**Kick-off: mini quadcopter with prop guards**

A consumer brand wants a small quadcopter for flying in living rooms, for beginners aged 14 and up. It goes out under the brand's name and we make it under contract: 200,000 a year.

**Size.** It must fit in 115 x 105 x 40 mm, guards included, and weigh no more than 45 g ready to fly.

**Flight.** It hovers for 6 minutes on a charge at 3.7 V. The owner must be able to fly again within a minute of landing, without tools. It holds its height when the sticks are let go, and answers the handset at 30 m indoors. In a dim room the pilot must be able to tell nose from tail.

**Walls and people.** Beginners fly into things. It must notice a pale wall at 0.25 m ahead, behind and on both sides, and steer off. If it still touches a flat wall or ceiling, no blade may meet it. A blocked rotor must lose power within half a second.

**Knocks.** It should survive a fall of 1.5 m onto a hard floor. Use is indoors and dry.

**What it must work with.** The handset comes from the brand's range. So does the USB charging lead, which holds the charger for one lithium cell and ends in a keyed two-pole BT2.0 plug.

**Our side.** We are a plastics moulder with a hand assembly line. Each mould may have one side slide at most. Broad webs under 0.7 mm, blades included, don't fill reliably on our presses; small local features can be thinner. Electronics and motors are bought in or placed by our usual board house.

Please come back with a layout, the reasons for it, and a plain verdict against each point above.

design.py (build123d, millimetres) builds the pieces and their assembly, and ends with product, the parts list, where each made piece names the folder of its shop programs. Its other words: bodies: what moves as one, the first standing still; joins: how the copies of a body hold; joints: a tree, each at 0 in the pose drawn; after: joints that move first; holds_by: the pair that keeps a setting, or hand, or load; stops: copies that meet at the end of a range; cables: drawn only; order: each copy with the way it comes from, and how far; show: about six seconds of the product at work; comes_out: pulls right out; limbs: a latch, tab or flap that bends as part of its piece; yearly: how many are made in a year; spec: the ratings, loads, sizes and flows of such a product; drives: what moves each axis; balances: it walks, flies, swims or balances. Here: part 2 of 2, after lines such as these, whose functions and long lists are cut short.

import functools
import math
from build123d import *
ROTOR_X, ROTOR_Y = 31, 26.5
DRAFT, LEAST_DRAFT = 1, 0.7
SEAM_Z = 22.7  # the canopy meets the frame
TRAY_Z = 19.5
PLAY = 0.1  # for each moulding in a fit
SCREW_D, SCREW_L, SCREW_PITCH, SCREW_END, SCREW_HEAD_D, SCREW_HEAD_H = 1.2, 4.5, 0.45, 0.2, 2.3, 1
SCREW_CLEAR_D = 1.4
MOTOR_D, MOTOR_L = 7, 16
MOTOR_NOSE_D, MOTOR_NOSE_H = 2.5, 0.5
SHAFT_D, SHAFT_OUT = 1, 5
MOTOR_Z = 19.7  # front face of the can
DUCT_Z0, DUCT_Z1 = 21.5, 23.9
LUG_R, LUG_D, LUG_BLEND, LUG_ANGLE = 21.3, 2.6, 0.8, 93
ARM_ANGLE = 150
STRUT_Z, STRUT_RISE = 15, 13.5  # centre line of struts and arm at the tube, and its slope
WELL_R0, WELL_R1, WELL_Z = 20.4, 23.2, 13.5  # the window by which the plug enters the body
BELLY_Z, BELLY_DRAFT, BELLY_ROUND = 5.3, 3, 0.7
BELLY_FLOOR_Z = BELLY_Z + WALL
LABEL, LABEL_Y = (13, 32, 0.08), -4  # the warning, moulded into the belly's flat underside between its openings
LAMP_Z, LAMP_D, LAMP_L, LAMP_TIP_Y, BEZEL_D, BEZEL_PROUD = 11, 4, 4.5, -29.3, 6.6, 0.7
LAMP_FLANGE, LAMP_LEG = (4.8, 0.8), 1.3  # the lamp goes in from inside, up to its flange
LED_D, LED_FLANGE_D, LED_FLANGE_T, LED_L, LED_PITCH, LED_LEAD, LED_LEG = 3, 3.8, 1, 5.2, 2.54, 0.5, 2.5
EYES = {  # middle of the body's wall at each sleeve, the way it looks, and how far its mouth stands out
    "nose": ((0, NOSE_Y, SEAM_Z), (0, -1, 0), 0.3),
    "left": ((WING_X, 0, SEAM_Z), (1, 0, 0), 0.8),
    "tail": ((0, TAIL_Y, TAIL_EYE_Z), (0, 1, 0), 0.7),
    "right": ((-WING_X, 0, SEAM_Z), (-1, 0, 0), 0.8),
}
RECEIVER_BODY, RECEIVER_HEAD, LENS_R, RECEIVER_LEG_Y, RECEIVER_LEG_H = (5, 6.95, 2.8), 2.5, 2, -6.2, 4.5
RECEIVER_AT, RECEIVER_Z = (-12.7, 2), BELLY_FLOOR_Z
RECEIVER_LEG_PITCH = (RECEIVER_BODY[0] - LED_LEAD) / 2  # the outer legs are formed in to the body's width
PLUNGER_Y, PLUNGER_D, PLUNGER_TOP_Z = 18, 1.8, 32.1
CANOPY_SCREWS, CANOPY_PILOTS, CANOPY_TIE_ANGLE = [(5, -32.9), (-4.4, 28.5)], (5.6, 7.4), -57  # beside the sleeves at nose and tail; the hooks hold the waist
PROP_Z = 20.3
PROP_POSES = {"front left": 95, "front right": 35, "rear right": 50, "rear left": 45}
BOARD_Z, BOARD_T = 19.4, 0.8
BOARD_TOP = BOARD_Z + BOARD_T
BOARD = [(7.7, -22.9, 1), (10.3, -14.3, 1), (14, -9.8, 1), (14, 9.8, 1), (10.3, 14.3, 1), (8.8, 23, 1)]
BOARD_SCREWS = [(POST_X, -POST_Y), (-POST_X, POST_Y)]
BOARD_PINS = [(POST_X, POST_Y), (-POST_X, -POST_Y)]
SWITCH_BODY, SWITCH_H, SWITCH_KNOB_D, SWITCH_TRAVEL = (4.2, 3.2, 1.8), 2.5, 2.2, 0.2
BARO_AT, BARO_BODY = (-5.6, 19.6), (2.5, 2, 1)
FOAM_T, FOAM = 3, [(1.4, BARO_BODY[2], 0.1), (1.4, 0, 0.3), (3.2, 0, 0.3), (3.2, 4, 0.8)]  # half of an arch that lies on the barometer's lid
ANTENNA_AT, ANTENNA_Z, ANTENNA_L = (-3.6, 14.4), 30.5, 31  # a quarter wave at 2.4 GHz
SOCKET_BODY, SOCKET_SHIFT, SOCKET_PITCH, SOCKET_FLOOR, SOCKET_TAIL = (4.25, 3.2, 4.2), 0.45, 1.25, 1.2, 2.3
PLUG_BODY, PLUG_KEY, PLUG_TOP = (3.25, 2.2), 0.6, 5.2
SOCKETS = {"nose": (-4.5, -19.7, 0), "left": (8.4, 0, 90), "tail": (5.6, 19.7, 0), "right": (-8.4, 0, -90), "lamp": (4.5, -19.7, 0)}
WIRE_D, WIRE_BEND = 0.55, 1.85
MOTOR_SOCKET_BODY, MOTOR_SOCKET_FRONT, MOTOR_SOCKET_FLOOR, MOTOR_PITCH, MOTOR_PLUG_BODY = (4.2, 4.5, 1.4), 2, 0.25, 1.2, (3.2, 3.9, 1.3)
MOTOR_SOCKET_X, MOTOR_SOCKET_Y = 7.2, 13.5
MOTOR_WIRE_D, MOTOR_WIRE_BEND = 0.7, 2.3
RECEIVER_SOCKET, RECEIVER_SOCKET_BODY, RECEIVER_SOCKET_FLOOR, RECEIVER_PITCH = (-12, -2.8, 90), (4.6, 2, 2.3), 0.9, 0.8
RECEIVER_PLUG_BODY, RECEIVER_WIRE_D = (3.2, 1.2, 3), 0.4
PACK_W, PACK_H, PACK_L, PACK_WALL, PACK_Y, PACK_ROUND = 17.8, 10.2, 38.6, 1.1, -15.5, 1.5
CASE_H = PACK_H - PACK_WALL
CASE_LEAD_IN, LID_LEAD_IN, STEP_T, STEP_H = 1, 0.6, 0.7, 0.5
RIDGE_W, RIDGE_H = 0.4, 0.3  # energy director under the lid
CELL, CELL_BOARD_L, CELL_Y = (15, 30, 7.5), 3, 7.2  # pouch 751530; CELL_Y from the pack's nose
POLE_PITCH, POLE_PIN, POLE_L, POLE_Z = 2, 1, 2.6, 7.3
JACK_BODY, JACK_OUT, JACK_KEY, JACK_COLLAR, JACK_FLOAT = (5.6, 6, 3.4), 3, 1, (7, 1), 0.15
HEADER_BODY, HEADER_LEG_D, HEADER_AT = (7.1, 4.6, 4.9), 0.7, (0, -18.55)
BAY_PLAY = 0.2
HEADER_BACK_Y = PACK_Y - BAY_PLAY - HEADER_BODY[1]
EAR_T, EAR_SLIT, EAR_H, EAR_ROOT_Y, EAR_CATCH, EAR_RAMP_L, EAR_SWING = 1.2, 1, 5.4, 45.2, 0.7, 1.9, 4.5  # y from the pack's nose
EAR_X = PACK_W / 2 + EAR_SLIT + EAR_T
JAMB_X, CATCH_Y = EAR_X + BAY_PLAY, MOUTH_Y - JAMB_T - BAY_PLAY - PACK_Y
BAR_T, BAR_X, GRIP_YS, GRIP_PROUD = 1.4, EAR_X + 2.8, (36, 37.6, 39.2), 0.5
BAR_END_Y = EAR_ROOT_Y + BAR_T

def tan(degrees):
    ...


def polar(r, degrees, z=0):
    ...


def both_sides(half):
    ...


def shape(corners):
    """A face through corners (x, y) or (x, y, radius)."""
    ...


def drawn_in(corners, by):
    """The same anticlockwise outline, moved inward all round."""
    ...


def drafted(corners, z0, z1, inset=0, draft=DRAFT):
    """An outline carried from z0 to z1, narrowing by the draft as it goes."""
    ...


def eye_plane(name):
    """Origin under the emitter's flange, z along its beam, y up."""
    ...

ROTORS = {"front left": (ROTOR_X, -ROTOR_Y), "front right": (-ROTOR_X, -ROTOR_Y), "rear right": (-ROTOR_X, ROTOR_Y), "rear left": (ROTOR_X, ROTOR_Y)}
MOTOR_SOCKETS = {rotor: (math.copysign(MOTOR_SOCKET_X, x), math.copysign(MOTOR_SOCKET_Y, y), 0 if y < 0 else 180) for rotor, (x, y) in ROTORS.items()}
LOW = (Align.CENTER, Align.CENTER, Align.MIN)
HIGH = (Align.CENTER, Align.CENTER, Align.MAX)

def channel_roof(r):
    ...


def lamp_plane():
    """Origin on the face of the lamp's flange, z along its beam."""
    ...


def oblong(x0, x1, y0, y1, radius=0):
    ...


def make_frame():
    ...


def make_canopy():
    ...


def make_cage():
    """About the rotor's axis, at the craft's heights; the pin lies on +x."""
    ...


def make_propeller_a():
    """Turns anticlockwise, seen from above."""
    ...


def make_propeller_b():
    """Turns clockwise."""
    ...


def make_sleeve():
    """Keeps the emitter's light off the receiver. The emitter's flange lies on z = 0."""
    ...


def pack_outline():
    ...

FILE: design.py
def case_room():
    with BuildPart() as room:
        add(drafted(pack_outline(), CASE_H, PACK_WALL, PACK_WALL, LEAST_DRAFT))
        split(bisect_by=Plane((0, CASE_LEAD_IN + PACK_WALL * math.sqrt(2) + 0.1, 0), z_dir=(0, 1, 1)), keep=Keep.TOP)
    return room.part


def jack_notch():
    """The jack passes the case's nose here."""
    half = JACK_BODY[0] / 2 + JACK_FLOAT
    return drafted(oblong(-half, half, -1, PACK_WALL + 0.3), POLE_Z - JACK_BODY[2] / 2 - JACK_FLOAT, CASE_H, draft=-LEAST_DRAFT)


def ear_top():
    """Upper edge of the bar and its fins as (y, z): it falls away behind the case."""
    return [(PACK_L, CASE_H), (BAR_END_Y, EAR_H)]


def ears():
    """Two fins carry a bar, from which a ribbed, barbed ear runs forward on each side."""
    side, inner, tip = PACK_W / 2 - PLAY, EAR_X - EAR_T, CATCH_Y - EAR_RAMP_L
    ribs = [corner for y in GRIP_YS for corner in ((EAR_X, y - GRIP_PROUD, 0), (EAR_X + GRIP_PROUD + 0.15, y, 0.3), (EAR_X, y + GRIP_PROUD, 0))]
    half = [(side - BAR_T, EAR_ROOT_Y, 0.4), (side - BAR_T, PACK_L - PACK_ROUND, 0), (side, PACK_L - PACK_ROUND, 0), (side, EAR_ROOT_Y, 0.45), (inner, EAR_ROOT_Y, 0.45),
            (inner, CATCH_Y + EAR_RAMP_L, 0), (inner + 0.4, tip, 0), (EAR_X - 0.1, tip, 0), (EAR_X + EAR_CATCH + BAY_PLAY, CATCH_Y - 0.4, 0), (EAR_X + EAR_CATCH + BAY_PLAY, CATCH_Y, 0),
            (EAR_X, CATCH_Y, 0), *ribs, (EAR_X, EAR_ROOT_Y, 0.45), (BAR_X, EAR_ROOT_Y, 0.4), (BAR_X, BAR_END_Y, 0.4)]
    with BuildPart() as clip:
        add(drafted(both_sides(half), CASE_H, 0, draft=LEAST_DRAFT))
        with BuildSketch(Plane.YZ):
            add(shape([(tip, CASE_H), *ear_top(), (BAR_END_Y, 0), (EAR_ROOT_Y, 0), (tip, CASE_H - EAR_H)]))
        extrude(amount=BAR_X, both=True, mode=Mode.INTERSECT)
    return clip.part


@functools.cache
def make_battery_case():
    """Origin under the middle of its nose."""
    with BuildPart() as case:
        add(drafted(pack_outline(), CASE_H, 0, draft=LEAST_DRAFT))
        chamfer(case.faces().sort_by(Axis.Z)[0].edges(), 0.4)
        split(bisect_by=Plane((0, CASE_LEAD_IN + 0.1, 0), z_dir=(0, 1, 1)), keep=Keep.TOP)
        add(ears())
        add(case_room(), mode=Mode.SUBTRACT)
        add(jack_notch(), mode=Mode.SUBTRACT)
        # Two L-shaped ribs hold the jack's collar against the nose, and let it float sideways to find the header
        near, far, back, rib = JACK_BODY[0] / 2 + JACK_FLOAT, JACK_COLLAR[0] / 2 + JACK_FLOAT, PACK_WALL + JACK_COLLAR[1] + PLAY, PACK_WALL + 0.1
        corner = [(far + rib, PACK_WALL / 2, 0), (far + rib, back + rib, 0), (near, back + rib, 0), (near, back, 0), (far, back, 0), (far, PACK_WALL / 2, 0)]
        for outline in (corner, [(-x, y, r) for x, y, r in reversed(corner)]):
            add(drafted(outline, PACK_WALL - 0.1, POLE_Z + 1, draft=LEAST_DRAFT))
    return case.part


@functools.cache
def make_battery_lid():
    """A sharp ridge, which melts into the case's rim, and a step that centres it run round its underside, but for the jack. Origin under the middle of its nose."""
    with BuildPart() as lid:
        with BuildSketch(Plane.XZ.offset(-PACK_L / 2)), Locations(((PACK_W - PACK_WALL) / 2, 0)):
            add(shape([(-RIDGE_W / 2, 0), (0, -RIDGE_H), (RIDGE_W / 2, 0)]))
        sweep(path=shape(drawn_in(pack_outline(), PACK_WALL / 2)).face().outer_wire())
        with BuildSketch():
            add(shape(drawn_in(pack_outline(), PACK_WALL + PLAY)))
            add(shape([corner[:2] for corner in drawn_in(pack_outline(), PACK_WALL + PLAY + STEP_T)]), mode=Mode.SUBTRACT)
        extrude(amount=-STEP_H)
        Box(JACK_COLLAR[0] + 2 * JACK_FLOAT, CELL_Y, PACK_WALL, align=HIGH, mode=Mode.SUBTRACT)
        with BuildSketch():
            add(shape(pack_outline()))
        extrude(amount=PACK_WALL)
        chamfer(lid.faces().sort_by(Axis.Z)[-1].edges(), 0.3)
        split(bisect_by=Plane((0, LID_LEAD_IN, PACK_WALL), z_dir=(0, 1, -1)), keep=Keep.TOP)
    return lid.part


@functools.cache
def make_flight_board():
    with BuildPart() as board:
        with BuildSketch():
            add(shape(both_sides(BOARD)))
            with Locations(*BOARD_SCREWS, *BOARD_PINS):
                Circle(SCREW_CLEAR_D / 2, mode=Mode.SUBTRACT)
            for x, y, turn in SOCKETS.values():
                with Locations(Location((x, y), turn)), GridLocations(SOCKET_PITCH, 0, 2, 1):
                    Circle(0.25, mode=Mode.SUBTRACT)
            with Locations(HEADER_AT), GridLocations(POLE_PITCH, 0, 2, 1):
                Circle(0.4, mode=Mode.SUBTRACT)
            with Locations(ANTENNA_AT):
                Circle(0.25, mode=Mode.SUBTRACT)
        extrude(amount=BOARD_T)
    return board.part


def make_barometer_foam():
    with BuildPart() as foam:
        with BuildSketch():
            add(shape(both_sides(FOAM)))
        extrude(amount=FOAM_T)
    return foam.part


# ---------------------------------------------------------------- Bought parts
def make_motor_can():
    with BuildPart() as can:
        Cylinder(MOTOR_D / 2, MOTOR_L, align=HIGH)
        fillet(can.edges().group_by(Axis.Z)[-1], 0.4)
        chamfer(can.edges().group_by(Axis.Z)[0], 0.2)
        Cylinder(MOTOR_NOSE_D / 2, MOTOR_NOSE_H, align=LOW)
        with Locations((0, 0, -MOTOR_L)):  # the leads leave a recess in the brush cap
            Cylinder(MOTOR_D / 4, 0.4, align=LOW, mode=Mode.SUBTRACT)
        with PolarLocations(MOTOR_D * 0.3, 3, 90):
            Hole(0.35, 0.6)
        with Locations((0, 0, MOTOR_NOSE_H)):
            Hole(SHAFT_D / 2 + 0.03, MOTOR_L - 1.5)
    return can.part


def make_motor_shaft():
    with BuildPart() as shaft:
        with Locations((0, 0, SHAFT_OUT)):
            Cylinder(SHAFT_D / 2, SHAFT_OUT + MOTOR_L - 3, align=HIGH)
        chamfer(shaft.edges().group_by(Axis.Z)[-1], 0.1)
    return shaft.part


def domed_part(d, length, flange_d, flange_t, leg_l):
    """A leaded LED: its base on z = 0, the dome up."""
    with BuildPart() as part:
        Cylinder(d / 2, length - d / 2, align=LOW)
        with Locations((0, 0, length - d / 2)):
            Sphere(d / 2)
        Cylinder(flange_d / 2, flange_t, align=LOW)
        with GridLocations(LED_PITCH, 0, 2, 1):
            Box(LED_LEAD, LED_LEAD, leg_l, align=HIGH)
    return part.part


def make_emitter():
    return domed_part(LED_D, LED_L, LED_FLANGE_D, LED_FLANGE_T, LED_LEG)


def make_lamp():
    return domed_part(LAMP_D, LAMP_L + LAMP_FLANGE[1], *LAMP_FLANGE, LAMP_LEG)


def make_receiver():
    """Origin in the middle of the lens, on its face; the lens looks down, and the legs are bent up."""
    with BuildPart() as receiver:
        Sphere(LENS_R)
        with Locations((0, RECEIVER_HEAD)):
            Box(*RECEIVER_BODY, align=(Align.CENTER, Align.MAX, Align.MIN))
        with Locations((0, RECEIVER_LEG_Y, RECEIVER_BODY[2] / 2)), GridLocations(RECEIVER_LEG_PITCH, 0, 3, 1):
            Box(LED_LEAD, -RECEIVER_LEG_Y / 2, LED_LEAD, align=(Align.CENTER, Align.MIN, Align.MIN))
            Box(LED_LEAD, LED_LEAD, RECEIVER_LEG_H, align=LOW)
    return receiver.part


def make_label():
    """Its printed face lies on z = 0, and it is read from below."""
    with BuildPart() as label:
        with BuildSketch():
            RectangleRounded(*LABEL[:2], 1)
        extrude(amount=LABEL[2])
    return label.part


def make_screw():
    with BuildPart() as screw:
        with BuildSketch(Plane.XZ):
            add(shape([(0, -SCREW_L), (SCREW_D / 2 - SCREW_END, -SCREW_L), (SCREW_D / 2, SCREW_END - SCREW_L), (SCREW_D / 2, 0), (SCREW_HEAD_D / 2, 0), (SCREW_HEAD_D / 2, SCREW_HEAD_H, 0.45),
                       (0, SCREW_HEAD_H)]))
        revolve(axis=Axis.Z)
        with Locations((0, 0, SCREW_HEAD_H)), PolarLocations(0, 2, angular_range=180):
            Box(1.3, 0.3, 0.6, align=HIGH, mode=Mode.SUBTRACT)
    return screw.part


def plug_outline():
    with BuildSketch() as outline:
        with Locations((0, SOCKET_SHIFT)):
            Rectangle(*PLUG_BODY)
            with Locations((0, PLUG_BODY[1] / 2)):
                Rectangle(2 * PLUG_KEY, PLUG_KEY)
    return outline.sketch


def make_socket():
    with BuildPart() as socket:
        with Locations((0, SOCKET_SHIFT)):
            Box(*SOCKET_BODY, align=LOW)
        with BuildSketch(Plane.XY.offset(SOCKET_FLOOR)):
            add(plug_outline())
        extrude(amount=SOCKET_BODY[2], mode=Mode.SUBTRACT)
        with Locations((0, 0, -SOCKET_TAIL)), GridLocations(SOCKET_PITCH, 0, 2, 1):
            Box(0.3, 0.3, SOCKET_TAIL + SOCKET_BODY[2] - 0.8, align=LOW)
    return socket.part


def make_plug():
    """Drawn in its socket's coordinates."""
    with BuildPart() as plug:
        with BuildSketch(Plane.XY.offset(SOCKET_FLOOR)):
            add(plug_outline())
        extrude(amount=PLUG_TOP - SOCKET_FLOOR)
        with Locations((0, SOCKET_SHIFT, PLUG_TOP)):
            Box(SOCKET_BODY[0], PLUG_BODY[1], 0.8, align=HIGH)
        with GridLocations(SOCKET_PITCH, 0, 2, 1):
            Box(0.27, 0.27, SOCKET_BODY[2] - 0.5, align=LOW, mode=Mode.SUBTRACT)
    return plug.part


def make_motor_plug(press=0.02):
    """Drawn in its socket's coordinates; the leads leave toward +y, and two keys let it in one way only."""
    with BuildPart() as plug:
        with BuildSketch(Plane.XY.offset(MOTOR_SOCKET_FLOOR)), Locations((0, MOTOR_SOCKET_FRONT)):
            Rectangle(MOTOR_PLUG_BODY[0] + 2 * press, MOTOR_PLUG_BODY[1], align=(Align.CENTER, Align.MAX))
            with Locations((0, -1.2)):
                Rectangle(MOTOR_PLUG_BODY[0] + 0.5, 0.8)
        extrude(amount=MOTOR_PLUG_BODY[2])
    return plug.part


def make_motor_socket():
    with BuildPart() as socket:
        with Locations((0, MOTOR_SOCKET_FRONT)):
            Box(*MOTOR_SOCKET_BODY, align=(Align.CENTER, Align.MAX, Align.MIN))
        add(make_motor_plug(0), mode=Mode.SUBTRACT)
    return socket.part


def make_receiver_plug(press=0.02):
    """Drawn in its socket's coordinates."""
    with BuildPart() as plug:
        with BuildSketch(Plane.XY.offset(RECEIVER_SOCKET_FLOOR)):
            Rectangle(RECEIVER_PLUG_BODY[0] + 2 * press, RECEIVER_PLUG_BODY[1])
            with Locations((0, RECEIVER_PLUG_BODY[1] / 2)):
                Rectangle(PLUG_KEY, 0.4)
        extrude(amount=RECEIVER_PLUG_BODY[2])
    return plug.part


def make_receiver_socket():
    with BuildPart() as socket:
        Box(*RECEIVER_SOCKET_BODY, align=LOW)
        add(make_receiver_plug(0), mode=Mode.SUBTRACT)
    return socket.part


def make_switch_body():
    with BuildPart() as body:
        Box(*SWITCH_BODY, align=LOW)
        with Locations((0, 0, SWITCH_BODY[2])):
            Hole(SWITCH_KNOB_D / 2 + 0.03, 0.6 + SWITCH_TRAVEL)
    return body.part


def make_switch_knob():
    with BuildPart() as knob:
        with Locations((0, 0, SWITCH_H)):
            Cylinder(SWITCH_KNOB_D / 2, SWITCH_H - SWITCH_BODY[2] + 0.6, align=HIGH)
    return knob.part


def make_barometer():
    with BuildPart() as chip:
        Box(*BARO_BODY, align=LOW)
        with Locations((0.7, 0.5, BARO_BODY[2])):
            Hole(0.15, 0.3)
    return chip.part


def jack_outline(play):
    half, high = JACK_BODY[0] / 2 + play, JACK_BODY[2] / 2 + play
    return shape(both_sides([(half - JACK_KEY, -high), (half, JACK_KEY - high), (half, high)]))


def make_battery_header():
    """Hangs under the board by its legs, at z = 0; the shroud and its two pins point to the tail."""
    width, length, height = HEADER_BODY
    back, pole_z, depth = HEADER_BACK_Y - HEADER_AT[1], BELLY_FLOOR_Z + POLE_Z - BOARD_Z, JACK_OUT - BAY_PLAY + PLAY
    mouth = Plane.XZ.offset(-back - length).shift_origin((0, back + length, pole_z))
    with BuildPart() as header:
        with Locations((0, back, pole_z)):
            Box(width, length, height, align=(Align.CENTER, Align.MIN, Align.CENTER))
        Box(2 * POLE_PITCH, -2 * back, -pole_z, align=HIGH)
        with BuildSketch(mouth):
            add(jack_outline(PLAY / 2))
        extrude(amount=depth, mode=Mode.SUBTRACT)
        chamfer(header.faces().sort_by(Axis.Y)[-1].inner_wires()[0].edges(), 0.4)
        with GridLocations(POLE_PITCH, 0, 2, 1):
            Cylinder(HEADER_LEG_D / 2, BOARD_T + 0.8, align=LOW)
        with Locations(mouth.offset(depth)), GridLocations(POLE_PITCH, 0, 2, 1):
            Cylinder(POLE_PIN / 2, POLE_L, align=HIGH)
    return header.part


def make_battery_jack():
    """Origin in the middle of its face; its two tails are soldered into the cell's protection board."""
    with BuildPart() as jack:
        with BuildSketch(Plane.XZ):
            add(jack_outline(0))
        extrude(amount=-JACK_BODY[1])
        chamfer(jack.faces().sort_by(Axis.Y)[0].edges(), 0.3)
        with Locations((0, JACK_OUT + PACK_WALL + PLAY / 2)):
            Box(*JACK_COLLAR, JACK_BODY[2], align=(Align.CENTER, Align.MIN, Align.CENTER))
        with GridLocations(POLE_PITCH, 0, 2, 1):
            Cylinder(POLE_PIN / 2, JACK_OUT + CELL_Y - CELL_BOARD_L, rotation=(-90, 0, 0), align=LOW)
            Cylinder(POLE_PIN / 2 + 0.01, JACK_OUT, rotation=(-90, 0, 0), align=LOW, mode=Mode.SUBTRACT)
            Cone(POLE_PIN / 2 + 0.3, POLE_PIN / 2, 0.3, rotation=(-90, 0, 0), align=LOW, mode=Mode.SUBTRACT)
    return jack.part


def make_cell():
    with BuildPart() as cell:
        Box(*CELL, align=(Align.CENTER, Align.MIN, Align.MIN))
        fillet(cell.edges().filter_by(Axis.Y), 0.25 * CELL[2])
        fillet(cell.faces().sort_by(Axis.Y)[-1].edges(), 0.8)
    return cell.part


def make_cell_board():
    with BuildPart() as board:
        with Locations((0, 0, 1)):
            Box(CELL[0] - 3, CELL_BOARD_L, CELL[2] - 1.2, align=(Align.CENTER, Align.MAX, Align.MIN))
        fillet(board.faces().sort_by(Axis.Y)[0].edges(), 0.3)
    return board.part


# ---------------------------------------------------------------- Places
UP, DOWN, AFT = Vector(0, 0, 1), Vector(0, 0, -1), Vector(0, 1, 0)
PACK_AT = Vector(0, PACK_Y, BELLY_FLOOR_Z)
CELL_AT = PACK_AT + Vector(0, CELL_Y, PACK_WALL)
JACK_AT = PACK_AT + Vector(0, -JACK_OUT, POLE_Z)


def mirrored(rotor, v):
    """A vector of the front left corner, as it lies at this rotor."""
    x, y = ROTORS[rotor]
    return Vector(v.X * x / ROTOR_X, -v.Y * y / ROTOR_Y, v.Z)


def at_rotor(rotor, v):
    return Vector(*ROTORS[rotor]) + mirrored(rotor, v)


def cage_place(rotor):
    pin = mirrored(rotor, polar(1, LUG_ANGLE))
    return Location(ROTORS[rotor], math.degrees(math.atan2(pin.Y, pin.X)))


def rotor_place(rotor, z):
    return Location((*ROTORS[rotor], z), (0, 0, PROP_POSES[rotor]))


def on_board(x, y, turn=0):
    return Location((x, y, BOARD_TOP), (0, 0, turn))


def from_below(point):
    return Location(tuple(point), (180, 0, 0))


# ---------------------------------------------------------------- Wiring
HANDS = dict(zip(ROTORS, "BABA"))  # A turns anticlockwise, B clockwise
LEAD_COLOURS = {"A": ("white pvc", "black pvc"), "B": ("red pvc", "blue pvc")}  # plus, minus


def leads(stations, finishes, d=WIRE_D):
    """Two or three leads side by side through stations (point, direction, from the middle to the first lead)."""
    sides = (1, -1) if len(finishes) == 2 else (1, 0, -1)
    return [{"d": d, "finish": finish, "through": [["frame", list(p + across * side), list(way.normalized())] for p, way, across in stations]} for side, finish in zip(sides, finishes)]


def into_plug(name, start, across):
    """An arch from a rising lead at start, over and down into the plug."""
    x, y, turn = SOCKETS[name]
    plug, row = Vector(x, y, BOARD_TOP + PLUG_TOP), polar(SOCKET_PITCH / 2, turn)
    row = row if row.dot(across) > 0 else -row
    span = Vector(x - start.X, y - start.Y, 0)
    crown = plug + (UP - span.normalized()) * WIRE_BEND
    return [(crown, span, (row + across) / 2), (plug, DOWN, row)]


def motor_leads(rotor):
    """From the brush cap up the tube's slot, along the arm, in at the window and round into the plug."""
    bend, gap = MOTOR_WIRE_BEND, MOTOR_WIRE_D / 2 + 0.02
    out, side, inboard = polar(1, ARM_ANGLE), polar(gap, ARM_ANGLE + 90), Vector(-1, 0, 0)
    along, slot, cap = out + UP * tan(STRUT_RISE), 2 * bend - 0.2, MOTOR_Z - MOTOR_L
    in_arm = lambda r: out * r + UP * (channel_roof(r) - MOTOR_WIRE_D / 2 - 0.1)
    plug = Vector(MOTOR_SOCKET_X - ROTOR_X, ROTOR_Y - MOTOR_SOCKET_Y + MOTOR_SOCKET_FRONT, BOARD_TOP + MOTOR_SOCKET_FLOOR + MOTOR_PLUG_BODY[2] / 2)
    loop = plug + Vector(5.6, 0.4, 0.9)  # outer side of the bow in which the leads turn back
    way = [(UP * (cap + 0.4), DOWN, side), (out * slot / 2 + UP * (cap + 0.4 - slot / 2), out, side), (out * slot + UP * (cap + 0.4), UP, side),
           (out * slot + UP * (in_arm(slot + bend * 0.8).Z - bend), UP, side), (in_arm(slot + bend * 0.8), along, side), (in_arm(WELL_R0 - 0.2), along, side),
           (in_arm(WELL_R0 + 1) + UP * 0.4, out + UP, side), (loop - Vector(0.5, 1.8, 0.1), Vector(0.7, 1, 0.2), Vector(-1, 0.7, 0) * gap), (loop, AFT, inboard * gap),
           (plug + Vector(3, 3.2, 0.6), inboard, -AFT * (MOTOR_PITCH / 2)), (plug, -AFT, -inboard * (MOTOR_PITCH / 2))]
    way = [(at_rotor(rotor, p), mirrored(rotor, w), mirrored(rotor, a)) for p, w, a in way]
    plus_first = way[-1][2].dot(polar(1, MOTOR_SOCKETS[rotor][2])) < 0
    return leads(way, LEAD_COLOURS[HANDS[rotor]][::1 if plus_first else -1], MOTOR_WIRE_D)


def emitter_leads(name):
    place, (x, y, turn) = eye_plane(name), SOCKETS[name]
    legs, inward = place.origin - place.z_dir * LED_LEG, -place.z_dir
    rise = Vector(x, y, BOARD_TOP + PLUG_TOP) - inward * 2 * WIRE_BEND
    across = place.x_dir * (SOCKET_PITCH / 2)
    way = [(legs, inward, place.x_dir * (LED_PITCH / 2))]
    if name == "tail":
        way += [(rise + UP * 0.9 + Vector(-1.5, 0.8, 0), inward + UP * 0.8 + Vector(0.9, 0, 0), across)]
    else:
        aside = place.x_dir * (rise - legs).dot(place.x_dir)
        way += [(rise - (inward + UP) * (rise.Z - SEAM_Z) - aside / 2, inward + aside / 4, across), (rise, UP, across)]
    anode_first = across.dot(polar(1, turn)) > 0
    return leads(way + into_plug(name, rise, across), ("red pvc", "black pvc") if anode_first else ("black pvc", "red pvc"))


def lamp_leads():
    place, (x, y, _) = lamp_plane(), SOCKETS["lamp"]
    legs, across = place.origin + AFT * (LAMP_FLANGE[1] + LAMP_LEG), Vector(SOCKET_PITCH / 2, 0, 0)
    rise = Vector(x, y - 2 * WIRE_BEND, BOARD_TOP + PLUG_TOP)
    way = [(legs, AFT + UP, Vector(LED_PITCH / 2, 0, 0)), (legs + Vector(0, 0.8, 2), UP, Vector(LED_PITCH / 2 - 0.2, 0, 0)), (Vector(x / 2, rise.Y - 0.2, BOARD_Z), UP + Vector(0.5, 0, 0), across), (rise, UP, across)]
    return leads(way + into_plug("lamp", rise, across), ("white pvc", "black pvc"))


def receiver_leads():
    """From the legs up past the board's edge, and over into the plug."""
    legs = Vector(*RECEIVER_AT, RECEIVER_Z) + Vector(0, RECEIVER_LEG_Y, RECEIVER_BODY[2] / 2 + RECEIVER_LEG_H)
    plug = Vector(*RECEIVER_SOCKET[:2], BOARD_TOP + RECEIVER_SOCKET_FLOOR + RECEIVER_PLUG_BODY[2])
    row, bend = Vector(0, -RECEIVER_PITCH, 0), 3.5 * RECEIVER_WIRE_D
    rise = plug - Vector(2 * bend, 0, 0)
    way = [(legs, UP, Vector(RECEIVER_LEG_PITCH, 0, 0)), (Vector(rise.X, rise.Y, BOARD_Z), UP, row), (rise, UP, row), ((rise + plug) / 2 + UP * bend, plug - rise, row), (plug, DOWN, row)]
    return leads(way, ("yellow pvc", "black pvc", "red pvc"), RECEIVER_WIRE_D)


def antenna():
    """A wire from the radio's pad, up and forward under the canopy's spine."""
    foot, bend = Vector(*ANTENNA_AT, BOARD_TOP), 3
    knee = foot + UP * (ANTENNA_Z - BOARD_TOP - bend)
    crest = knee + Vector(0, -bend, bend)
    rest = ANTENNA_L - (knee - foot).length - bend * math.pi / 2
    return {"d": WIRE_D, "finish": "white pvc", "through": [["frame", list(p), list(w)] for p, w in ((foot, UP), (knee, UP), (crest, -AFT), (crest - AFT * rest, -AFT))]}


# ---------------------------------------------------------------- Product
def copies(name, count):
    return [f"{name}-{k + 1}" for k in range(count)]


def put(names, way, travel):
    return {"put": names if isinstance(names, list) else [names], "from": list(way), "travel": travel}


MOTORS = {hand: f"coreless motor 7 x 16, {turn}, shaft 1, 3.7 V, 46000 rpm, 1.1 A" for hand, turn in (("A", "anticlockwise"), ("B", "clockwise"))}
PACK_CELL = "lithium polymer pouch cell 751530, 3.7 V, 300 mAh, 25C, with 7 A protection board and thermistor"
SWITCH = "tactile switch 4.2 x 3.2 x 2.5, surface mount, 1.6 N"
BLACK = "#17181a plastic"
CANS, SHAFTS, PROPELLERS = ({rotor: f"{name} {hand}-{k // 2 + 1}" for k, (rotor, hand) in enumerate(HANDS.items())} for name in ("Motor can", "Motor shaft", "Propeller"))
SOCKET_COPIES = [*copies("Socket", len(SOCKETS)), *copies("Motor socket", len(ROTORS)), "Receiver socket-1"]
PLUG_COPIES = [*copies("Plug", len(SOCKETS)), *copies("Motor plug", len(ROTORS)), "Receiver plug-1"]
EARS = {"left ear": 1, "right ear": -1}
CAGE_SCREWS = copies("Screw", 12)[4:]
TURNS = 1800

product = {
    "name": "Palm-sized ducted quadcopter",
    "yearly": 200000,  # estimate
    "pieces": {
        "Frame": {"folder": "frame", "material": "PP", "finish": BLACK},
        "Canopy": {"folder": "canopy", "material": "ABS", "finish": "#e8141c plastic"},
        "Cage": {"folder": "cage", "material": "PP", "finish": BLACK},
        "Propeller A": {"folder": "propeller_a", "material": "PP", "finish": "#2c2e31 plastic"},
        "Propeller B": {"folder": "propeller_b", "material": "PP", "finish": "#2c2e31 plastic"},
        "Sleeve": {"folder": "sleeve", "material": "PP", "finish": BLACK},
        "Battery case": {"folder": "battery_case", "material": "ABS", "finish": BLACK},
        "Battery lid": {"folder": "battery_lid", "material": "ABS", "finish": BLACK},
        "Flight board": {"folder": "flight_board", "material": "FR4", "finish": "green"},
        "Barometer foam": {"folder": "barometer_foam", "material": "foam", "finish": "dark grey foam"},
        **{f"Motor can {hand}": {"bought": motor, "material": "steel, nickel plated", "finish": "nickel", "grams": 2.7} for hand, motor in MOTORS.items()},
        **{f"Motor shaft {hand}": {"bought": motor, "material": "stainless steel", "finish": "steel", "grams": 0.15} for hand, motor in MOTORS.items()},
        "Infrared emitter": {"bought": "infrared LED 3 mm, 940 nm, 20 mA", "material": "epoxy", "finish": "#3a3d45 plastic", "grams": 0.08},
        "Infrared receiver": {"bought": "infrared receiver TSOP38238, 38 kHz, 3 V", "material": "epoxy", "finish": "black plastic", "grams": 0.25},
        "Lamp": {"bought": "white LED 4 mm with flange, 3 V, 20 mA", "material": "epoxy", "finish": "white plastic", "grams": 0.1},
        "Socket": {"bought": "board socket PicoBlade 53047, 2 poles, 1.25 mm", "material": "PA66, tinned bronze", "finish": "ivory plastic", "grams": 0.05},
        "Plug": {"bought": "crimp plug PicoBlade 51021, 2 poles, 1.25 mm, keyed", "material": "PA66, tinned bronze", "finish": "white plastic", "grams": 0.04},
        "Motor socket": {"bought": "board socket Pico-EZmate 78171, 2 poles, 1.2 mm, 3 A", "material": "LCP, gilt bronze", "finish": "black plastic", "grams": 0.03},
        "Motor plug": {"bought": "crimp plug Pico-EZmate 78172, 2 poles, 1.2 mm, keyed, 3 A", "material": "LCP, gilt bronze", "finish": "black plastic", "grams": 0.02},
        "Receiver socket": {"bought": "board socket SUR BM03B, 3 poles, 0.8 mm", "material": "PA, tinned bronze", "finish": "ivory plastic", "grams": 0.03},
        "Receiver plug": {"bought": "plug SUR 03SUR, 3 poles, 0.8 mm, keyed", "material": "PA, tinned bronze", "finish": "ivory plastic", "grams": 0.02},
        "Switch body": {"bought": SWITCH, "material": "LCP, stainless steel", "finish": "steel", "grams": 0.05},
        "Switch knob": {"bought": SWITCH, "material": "PA66", "finish": "black plastic", "grams": 0.01},

        "Barometer": {"bought": "pressure sensor BMP280, 3 V", "material": "steel lid on laminate", "finish": "steel", "grams": 0.01},
        "Battery header": {"bought": "battery header BT2.0, 2 poles, angled, in a keyed shroud, 9 A", "material": "PA66, gilt brass", "finish": "ivory plastic", "grams": 0.3},
        "Battery jack": {"bought": "battery socket BT2.0, 2 poles, keyed, 9 A", "material": "PA66, gilt bronze", "finish": "white plastic", "grams": 0.15},
        "Cell": {"bought": PACK_CELL, "material": "foil pouch, lithium polymer", "finish": "silver foil", "grams": 7.2},
        "Cell board": {"bought": PACK_CELL, "material": "circuit board under polyimide tape", "finish": "yellow tape", "grams": 0.3},
        "Warning label": {"bought": "in-mould label 13 x 32 x 0.08, polypropylene film, black on yellow: Blades cut. Pull the pack before touching a propeller.",
                          "material": "PP", "finish": "#f4c20d plastic", "grams": 0.03},
        "Screw": {"bought": "thread-forming screw PB 1.2 x 4.5, pan head, blunt end", "material": "steel, nickel plated", "finish": "nickel", "grams": 0.06,
                  "threads": [{"male": True, "d": SCREW_D, "pitch": -SCREW_PITCH, "from": [0, 0, 0], "to": [0, 0, -SCREW_L]}]},
    },
    "bodies": {
        "frame": ["Frame-1"],
        **{f"{rotor} rotor": [SHAFTS[rotor], PROPELLERS[rotor]] for rotor in ROTORS},
        "pack": ["Battery case-1", "Battery lid-1", "Cell-1", "Cell board-1", "Battery jack-1"],
        "knob": ["Switch knob-1"],
    },
    "joins": [
        *[[can, "Frame-1", "press"] for can in CANS.values()],
        *[[PROPELLERS[rotor], SHAFTS[rotor], "press"] for rotor in ROTORS],
        ["Canopy-1", "Frame-1", "snap"],
        ["Lamp-1", "Frame-1", "press"],
        ["Warning label-1", "Frame-1", "weld"],  # fused in the frame's mould
        ["Infrared receiver-1", "Frame-1", "snap"],
        *[[part, "Flight board-1", "solder"] for part in [*SOCKET_COPIES, "Switch body-1", "Barometer-1", "Battery header-1"]],
        *[[plug, socket, "press"] for plug, socket in zip(PLUG_COPIES, SOCKET_COPIES)],  # a friction lock that a hand unplugs
        ["Battery jack-1", "Cell board-1", "solder"],
        ["Barometer foam-1", "Flight board-1", "glue"],  # by its feet only, so that the barometer breathes through it
        ["Cell-1", "Battery case-1", "glue"],  # double-sided tape
        ["Battery lid-1", "Battery case-1", "weld"],  # ultrasonic, on the lid's ridge
    ],
    "joints": [
        *[{"name": rotor, "type": "hinge", "on": "frame", "moves": f"{rotor} rotor", "at": [x, y, MOTOR_Z], "axis": [0, 0, math.copysign(1, x * y)]} for rotor, (x, y) in ROTORS.items()],
        {"name": "battery", "type": "slide", "on": "frame", "moves": "pack", "at": list(PACK_AT), "axis": list(AFT), "range": [0, PACK_L + JACK_OUT + 1], "comes_out": True,
         "after": {ear: EAR_SWING for ear in EARS}, "holds_by": ["Battery case-1", "Frame-1"]},
        {"name": "switch", "type": "slide", "on": "frame", "moves": "knob", "at": [0, PLUNGER_Y, BOARD_TOP], "axis": list(DOWN), "range": [0, SWITCH_TRAVEL], "holds_by": ["Switch knob-1", "Switch body-1"]},
    ],
    "limbs": [
        {"name": ear, "of": "Battery case-1", "box": [[min(span), CATCH_Y - EAR_RAMP_L - 0.5, -0.5], [max(span), EAR_ROOT_Y - 0.5, CASE_H + 0.5]],
         "at": list(PACK_AT + Vector(side * (EAR_X - EAR_T / 2), EAR_ROOT_Y - 0.5, EAR_H / 2)), "axis": [0, 0, -side], "range": [0, EAR_SWING]}
        for ear, side in EARS.items() for span in [(side * (PACK_W + EAR_SLIT) / 2, side * BAR_X)]
    ],
    "stops": [{"joint": "battery", "at": 0, "between": ["Battery case-1", "Frame-1"]}, {"joint": "switch", "at": SWITCH_TRAVEL, "between": ["Switch knob-1", "Switch body-1"]}],
    "drives": [{"joint": rotor, "by": [CANS[rotor], SHAFTS[rotor]], "rated": 0.0008, "peak": 0.002, "speed": 46000 * 6, "brake": False} for rotor in ROTORS],
    "balances": True,  # it hovers at 23500 rpm; full throttle gives 27900 rpm and 1.4 times its weight at 3.7 V, and 1.2 times at 3.3 V, where it lands (estimate)
    # The pack is charged out of the craft, through its keyed jack, by a USB lead that holds the charger; that lead, the handset and the second pack in the box are left out
    # Rails: VBAT, 3.3 to 4.2 V, 2.5 A in hover and 4.5 A at full throttle, from the cell through its protection board, the jack and the header J1, and back through the shunt R20;
    #        +3V0, 3.0 V and 40 mA, from the regulator U5, which the power key SW1 starts and the controller U1 then holds on. The key carries no load.
    # Motors front left, front right, rear right, rear left: 1.1 A each from VBAT, 2.8 A stalled, switched by Q1 to Q4, on the 3 A plugs J2 to J5; no brakes or encoders.
    #        Two of each hand; plus is pole 1 of every plug.
    # Stall: a blocked rotor adds 1.7 A, or 8.5 mV on R20, to what the throttle should draw; U1 reads this and stops the motors within 0.2 s. The pack trips at 7 A, under the cell's 7.5 A.
    # Infrared emitters nose, left, tail, right: 15 mA each, one at a time, from a pin of U1, on plugs D8 to D11. Lamp: 18 mA at most from VBAT, switched by Q5, on plug D12.
    # From +3V0: gyro U2 and barometer U3 on I2C, radio U4 on SPI with its wire antenna, and the infrared receiver on plug U6.
    # Stop: on a long press U1 stops the motors and lets U5 go; +3V0 drops as the key is released, and the gate resistors hold the motors off.
    "cables": [*(lead for rotor in ROTORS for lead in motor_leads(rotor)), *(lead for name in EYES for lead in emitter_leads(name)), *lamp_leads(), *receiver_leads(), antenna()],
    "order": [
        {"put": ["Frame-1"]},
        put("Warning label-1", DOWN, 10),  # in truth the frame is moulded onto it
        *[put([CANS[rotor], SHAFTS[rotor]], UP, 25) for rotor in ROTORS],  # each plug leads the way: down the tube, out of its slot and in at the belly's window
        {"put": ["Lamp-1"], "path": [list(AFT * (LAMP_L + 0.5)), list(UP * 20)]},
        put("Infrared receiver-1", UP, 20),
        {"group": "board", "steps": [
            {"put": ["Flight board-1"]},
            put(["Switch body-1", "Switch knob-1"], UP, 5),
            put("Barometer-1", UP, 5),
            put(SOCKET_COPIES, UP, 8),
            put("Battery header-1", DOWN, 8),
            put("Barometer foam-1", UP, 5)]},
        put("@board", UP, 25),
        put(copies("Screw", 2), UP, 10),
        *[step for k, (name, (_, way, _)) in enumerate(EYES.items(), 1) for step in (
            {"group": f"{name} eye", "steps": [{"put": [f"Sleeve-{k}"]}, put(f"Infrared emitter-{k}", -Vector(way), 7)]},
            put(f"@{name} eye", UP, 10))],
        put(PLUG_COPIES, UP, 8),
        put("Canopy-1", UP, 15),
        put(["Screw-3", "Screw-4"], DOWN, 20),
        put(list(PROPELLERS.values()), UP, 10),
        put(copies("Cage", 4), UP, 10),
        put(CAGE_SCREWS, DOWN, 10),
        {"group": "cell", "steps": [{"put": ["Cell-1", "Cell board-1"]}, put("Battery jack-1", -AFT, 6)]},
        {"group": "pack", "steps": [{"put": ["Battery case-1"]}, put("@cell", UP, 12), put("Battery lid-1", UP, 5)]},
        put("@pack", AFT, PACK_L + 12),
    ],
    "show": [
        {"move": {"switch": SWITCH_TRAVEL}, "seconds": 0.2},
        {"move": {"switch": 0}, "light": True, "seconds": 0.4},
        {"move": {rotor: TURNS / 5 for rotor in ROTORS}, "seconds": 1.2},
        {"move": {rotor: TURNS * 2 for rotor in ROTORS}, "seconds": 4, "steady": True},
    ],
    "spec": {
        "grams": 40,
        "size": [104, 95, 35],  # estimate
        "volts": 3.7,
        "watts": 9,  # in hover
        "run_hours": 0.1,
    },
}

if __name__ == "__main__":
    can, shaft, screw, socket, plug, emitter = make_motor_can(), make_motor_shaft(), make_screw(), make_socket(), make_plug(), make_emitter()
    rotors_a, rotors_b = ([rotor for rotor in ROTORS if HANDS[rotor] == hand] for hand in "AB")
    assembly = Compound(children=[
        Location() * make_frame(),  # Frame-1
        Location() * make_canopy(),  # Canopy-1
        *[cage_place(rotor) * make_cage() for rotor in ROTORS],  # Cage
        *[rotor_place(rotor, PROP_Z) * make_propeller_a() for rotor in rotors_a],  # Propeller A
        *[rotor_place(rotor, PROP_Z) * make_propeller_b() for rotor in rotors_b],  # Propeller B
        *[Location((*ROTORS[rotor], MOTOR_Z)) * can for rotor in rotors_a],  # Motor can A
        *[Location((*ROTORS[rotor], MOTOR_Z)) * can for rotor in rotors_b],  # Motor can B
        *[Location((*ROTORS[rotor], MOTOR_Z)) * shaft for rotor in rotors_a],  # Motor shaft A
        *[Location((*ROTORS[rotor], MOTOR_Z)) * shaft for rotor in rotors_b],  # Motor shaft B
        *[eye_plane(name).offset(LED_FLANGE_T).location * make_sleeve() for name in EYES],  # Sleeve
        *[eye_plane(name).location * emitter for name in EYES],  # Infrared emitter
        lamp_plane().offset(-LAMP_FLANGE[1]).location * make_lamp(),  # Lamp-1
        Location((0, LABEL_Y, BELLY_Z)) * make_label(),  # Warning label-1
        Location((0, 0, BOARD_Z)) * make_flight_board(),  # Flight board-1
        *[on_board(*place) * socket for place in SOCKETS.values()],  # Socket
        *[on_board(*place) * plug for place in SOCKETS.values()],  # Plug
        *[on_board(*place) * make_motor_socket() for place in MOTOR_SOCKETS.values()],  # Motor socket
        *[on_board(*place) * make_motor_plug() for place in MOTOR_SOCKETS.values()],  # Motor plug
        on_board(*RECEIVER_SOCKET) * make_receiver_socket(),  # Receiver socket-1
        on_board(*RECEIVER_SOCKET) * make_receiver_plug(),  # Receiver plug-1
        on_board(0, PLUNGER_Y) * make_switch_body(),  # Switch body-1
        on_board(0, PLUNGER_Y) * make_switch_knob(),  # Switch knob-1
        on_board(*BARO_AT) * make_barometer(),  # Barometer-1
        Location((BARO_AT[0], BARO_AT[1] + FOAM_T / 2, BOARD_TOP), (90, 0, 0)) * make_barometer_foam(),  # Barometer foam-1
        Location((*RECEIVER_AT, RECEIVER_Z)) * make_receiver(),  # Infrared receiver-1
        Location((*HEADER_AT, BOARD_Z)) * make_battery_header(),  # Battery header-1
        Location(PACK_AT) * make_battery_case(),  # Battery case-1
        Location(PACK_AT + UP * CASE_H) * make_battery_lid(),  # Battery lid-1
        Location(CELL_AT) * make_cell(),  # Cell-1
        Location(CELL_AT) * make_cell_board(),  # Cell board-1
        Location(JACK_AT) * make_battery_jack(),  # Battery jack-1
        *[on_board(x, y) * screw for x, y in BOARD_SCREWS],  # Screw
        *[from_below((x, y, TRAY_Z)) * screw for x, y in CANOPY_SCREWS],  # Screw
        *[from_below(at_rotor(rotor, polar(LUG_R, LUG_ANGLE + turn, DUCT_Z0))) * screw for rotor in ROTORS for turn in (120, 240)],  # Screw
    ])
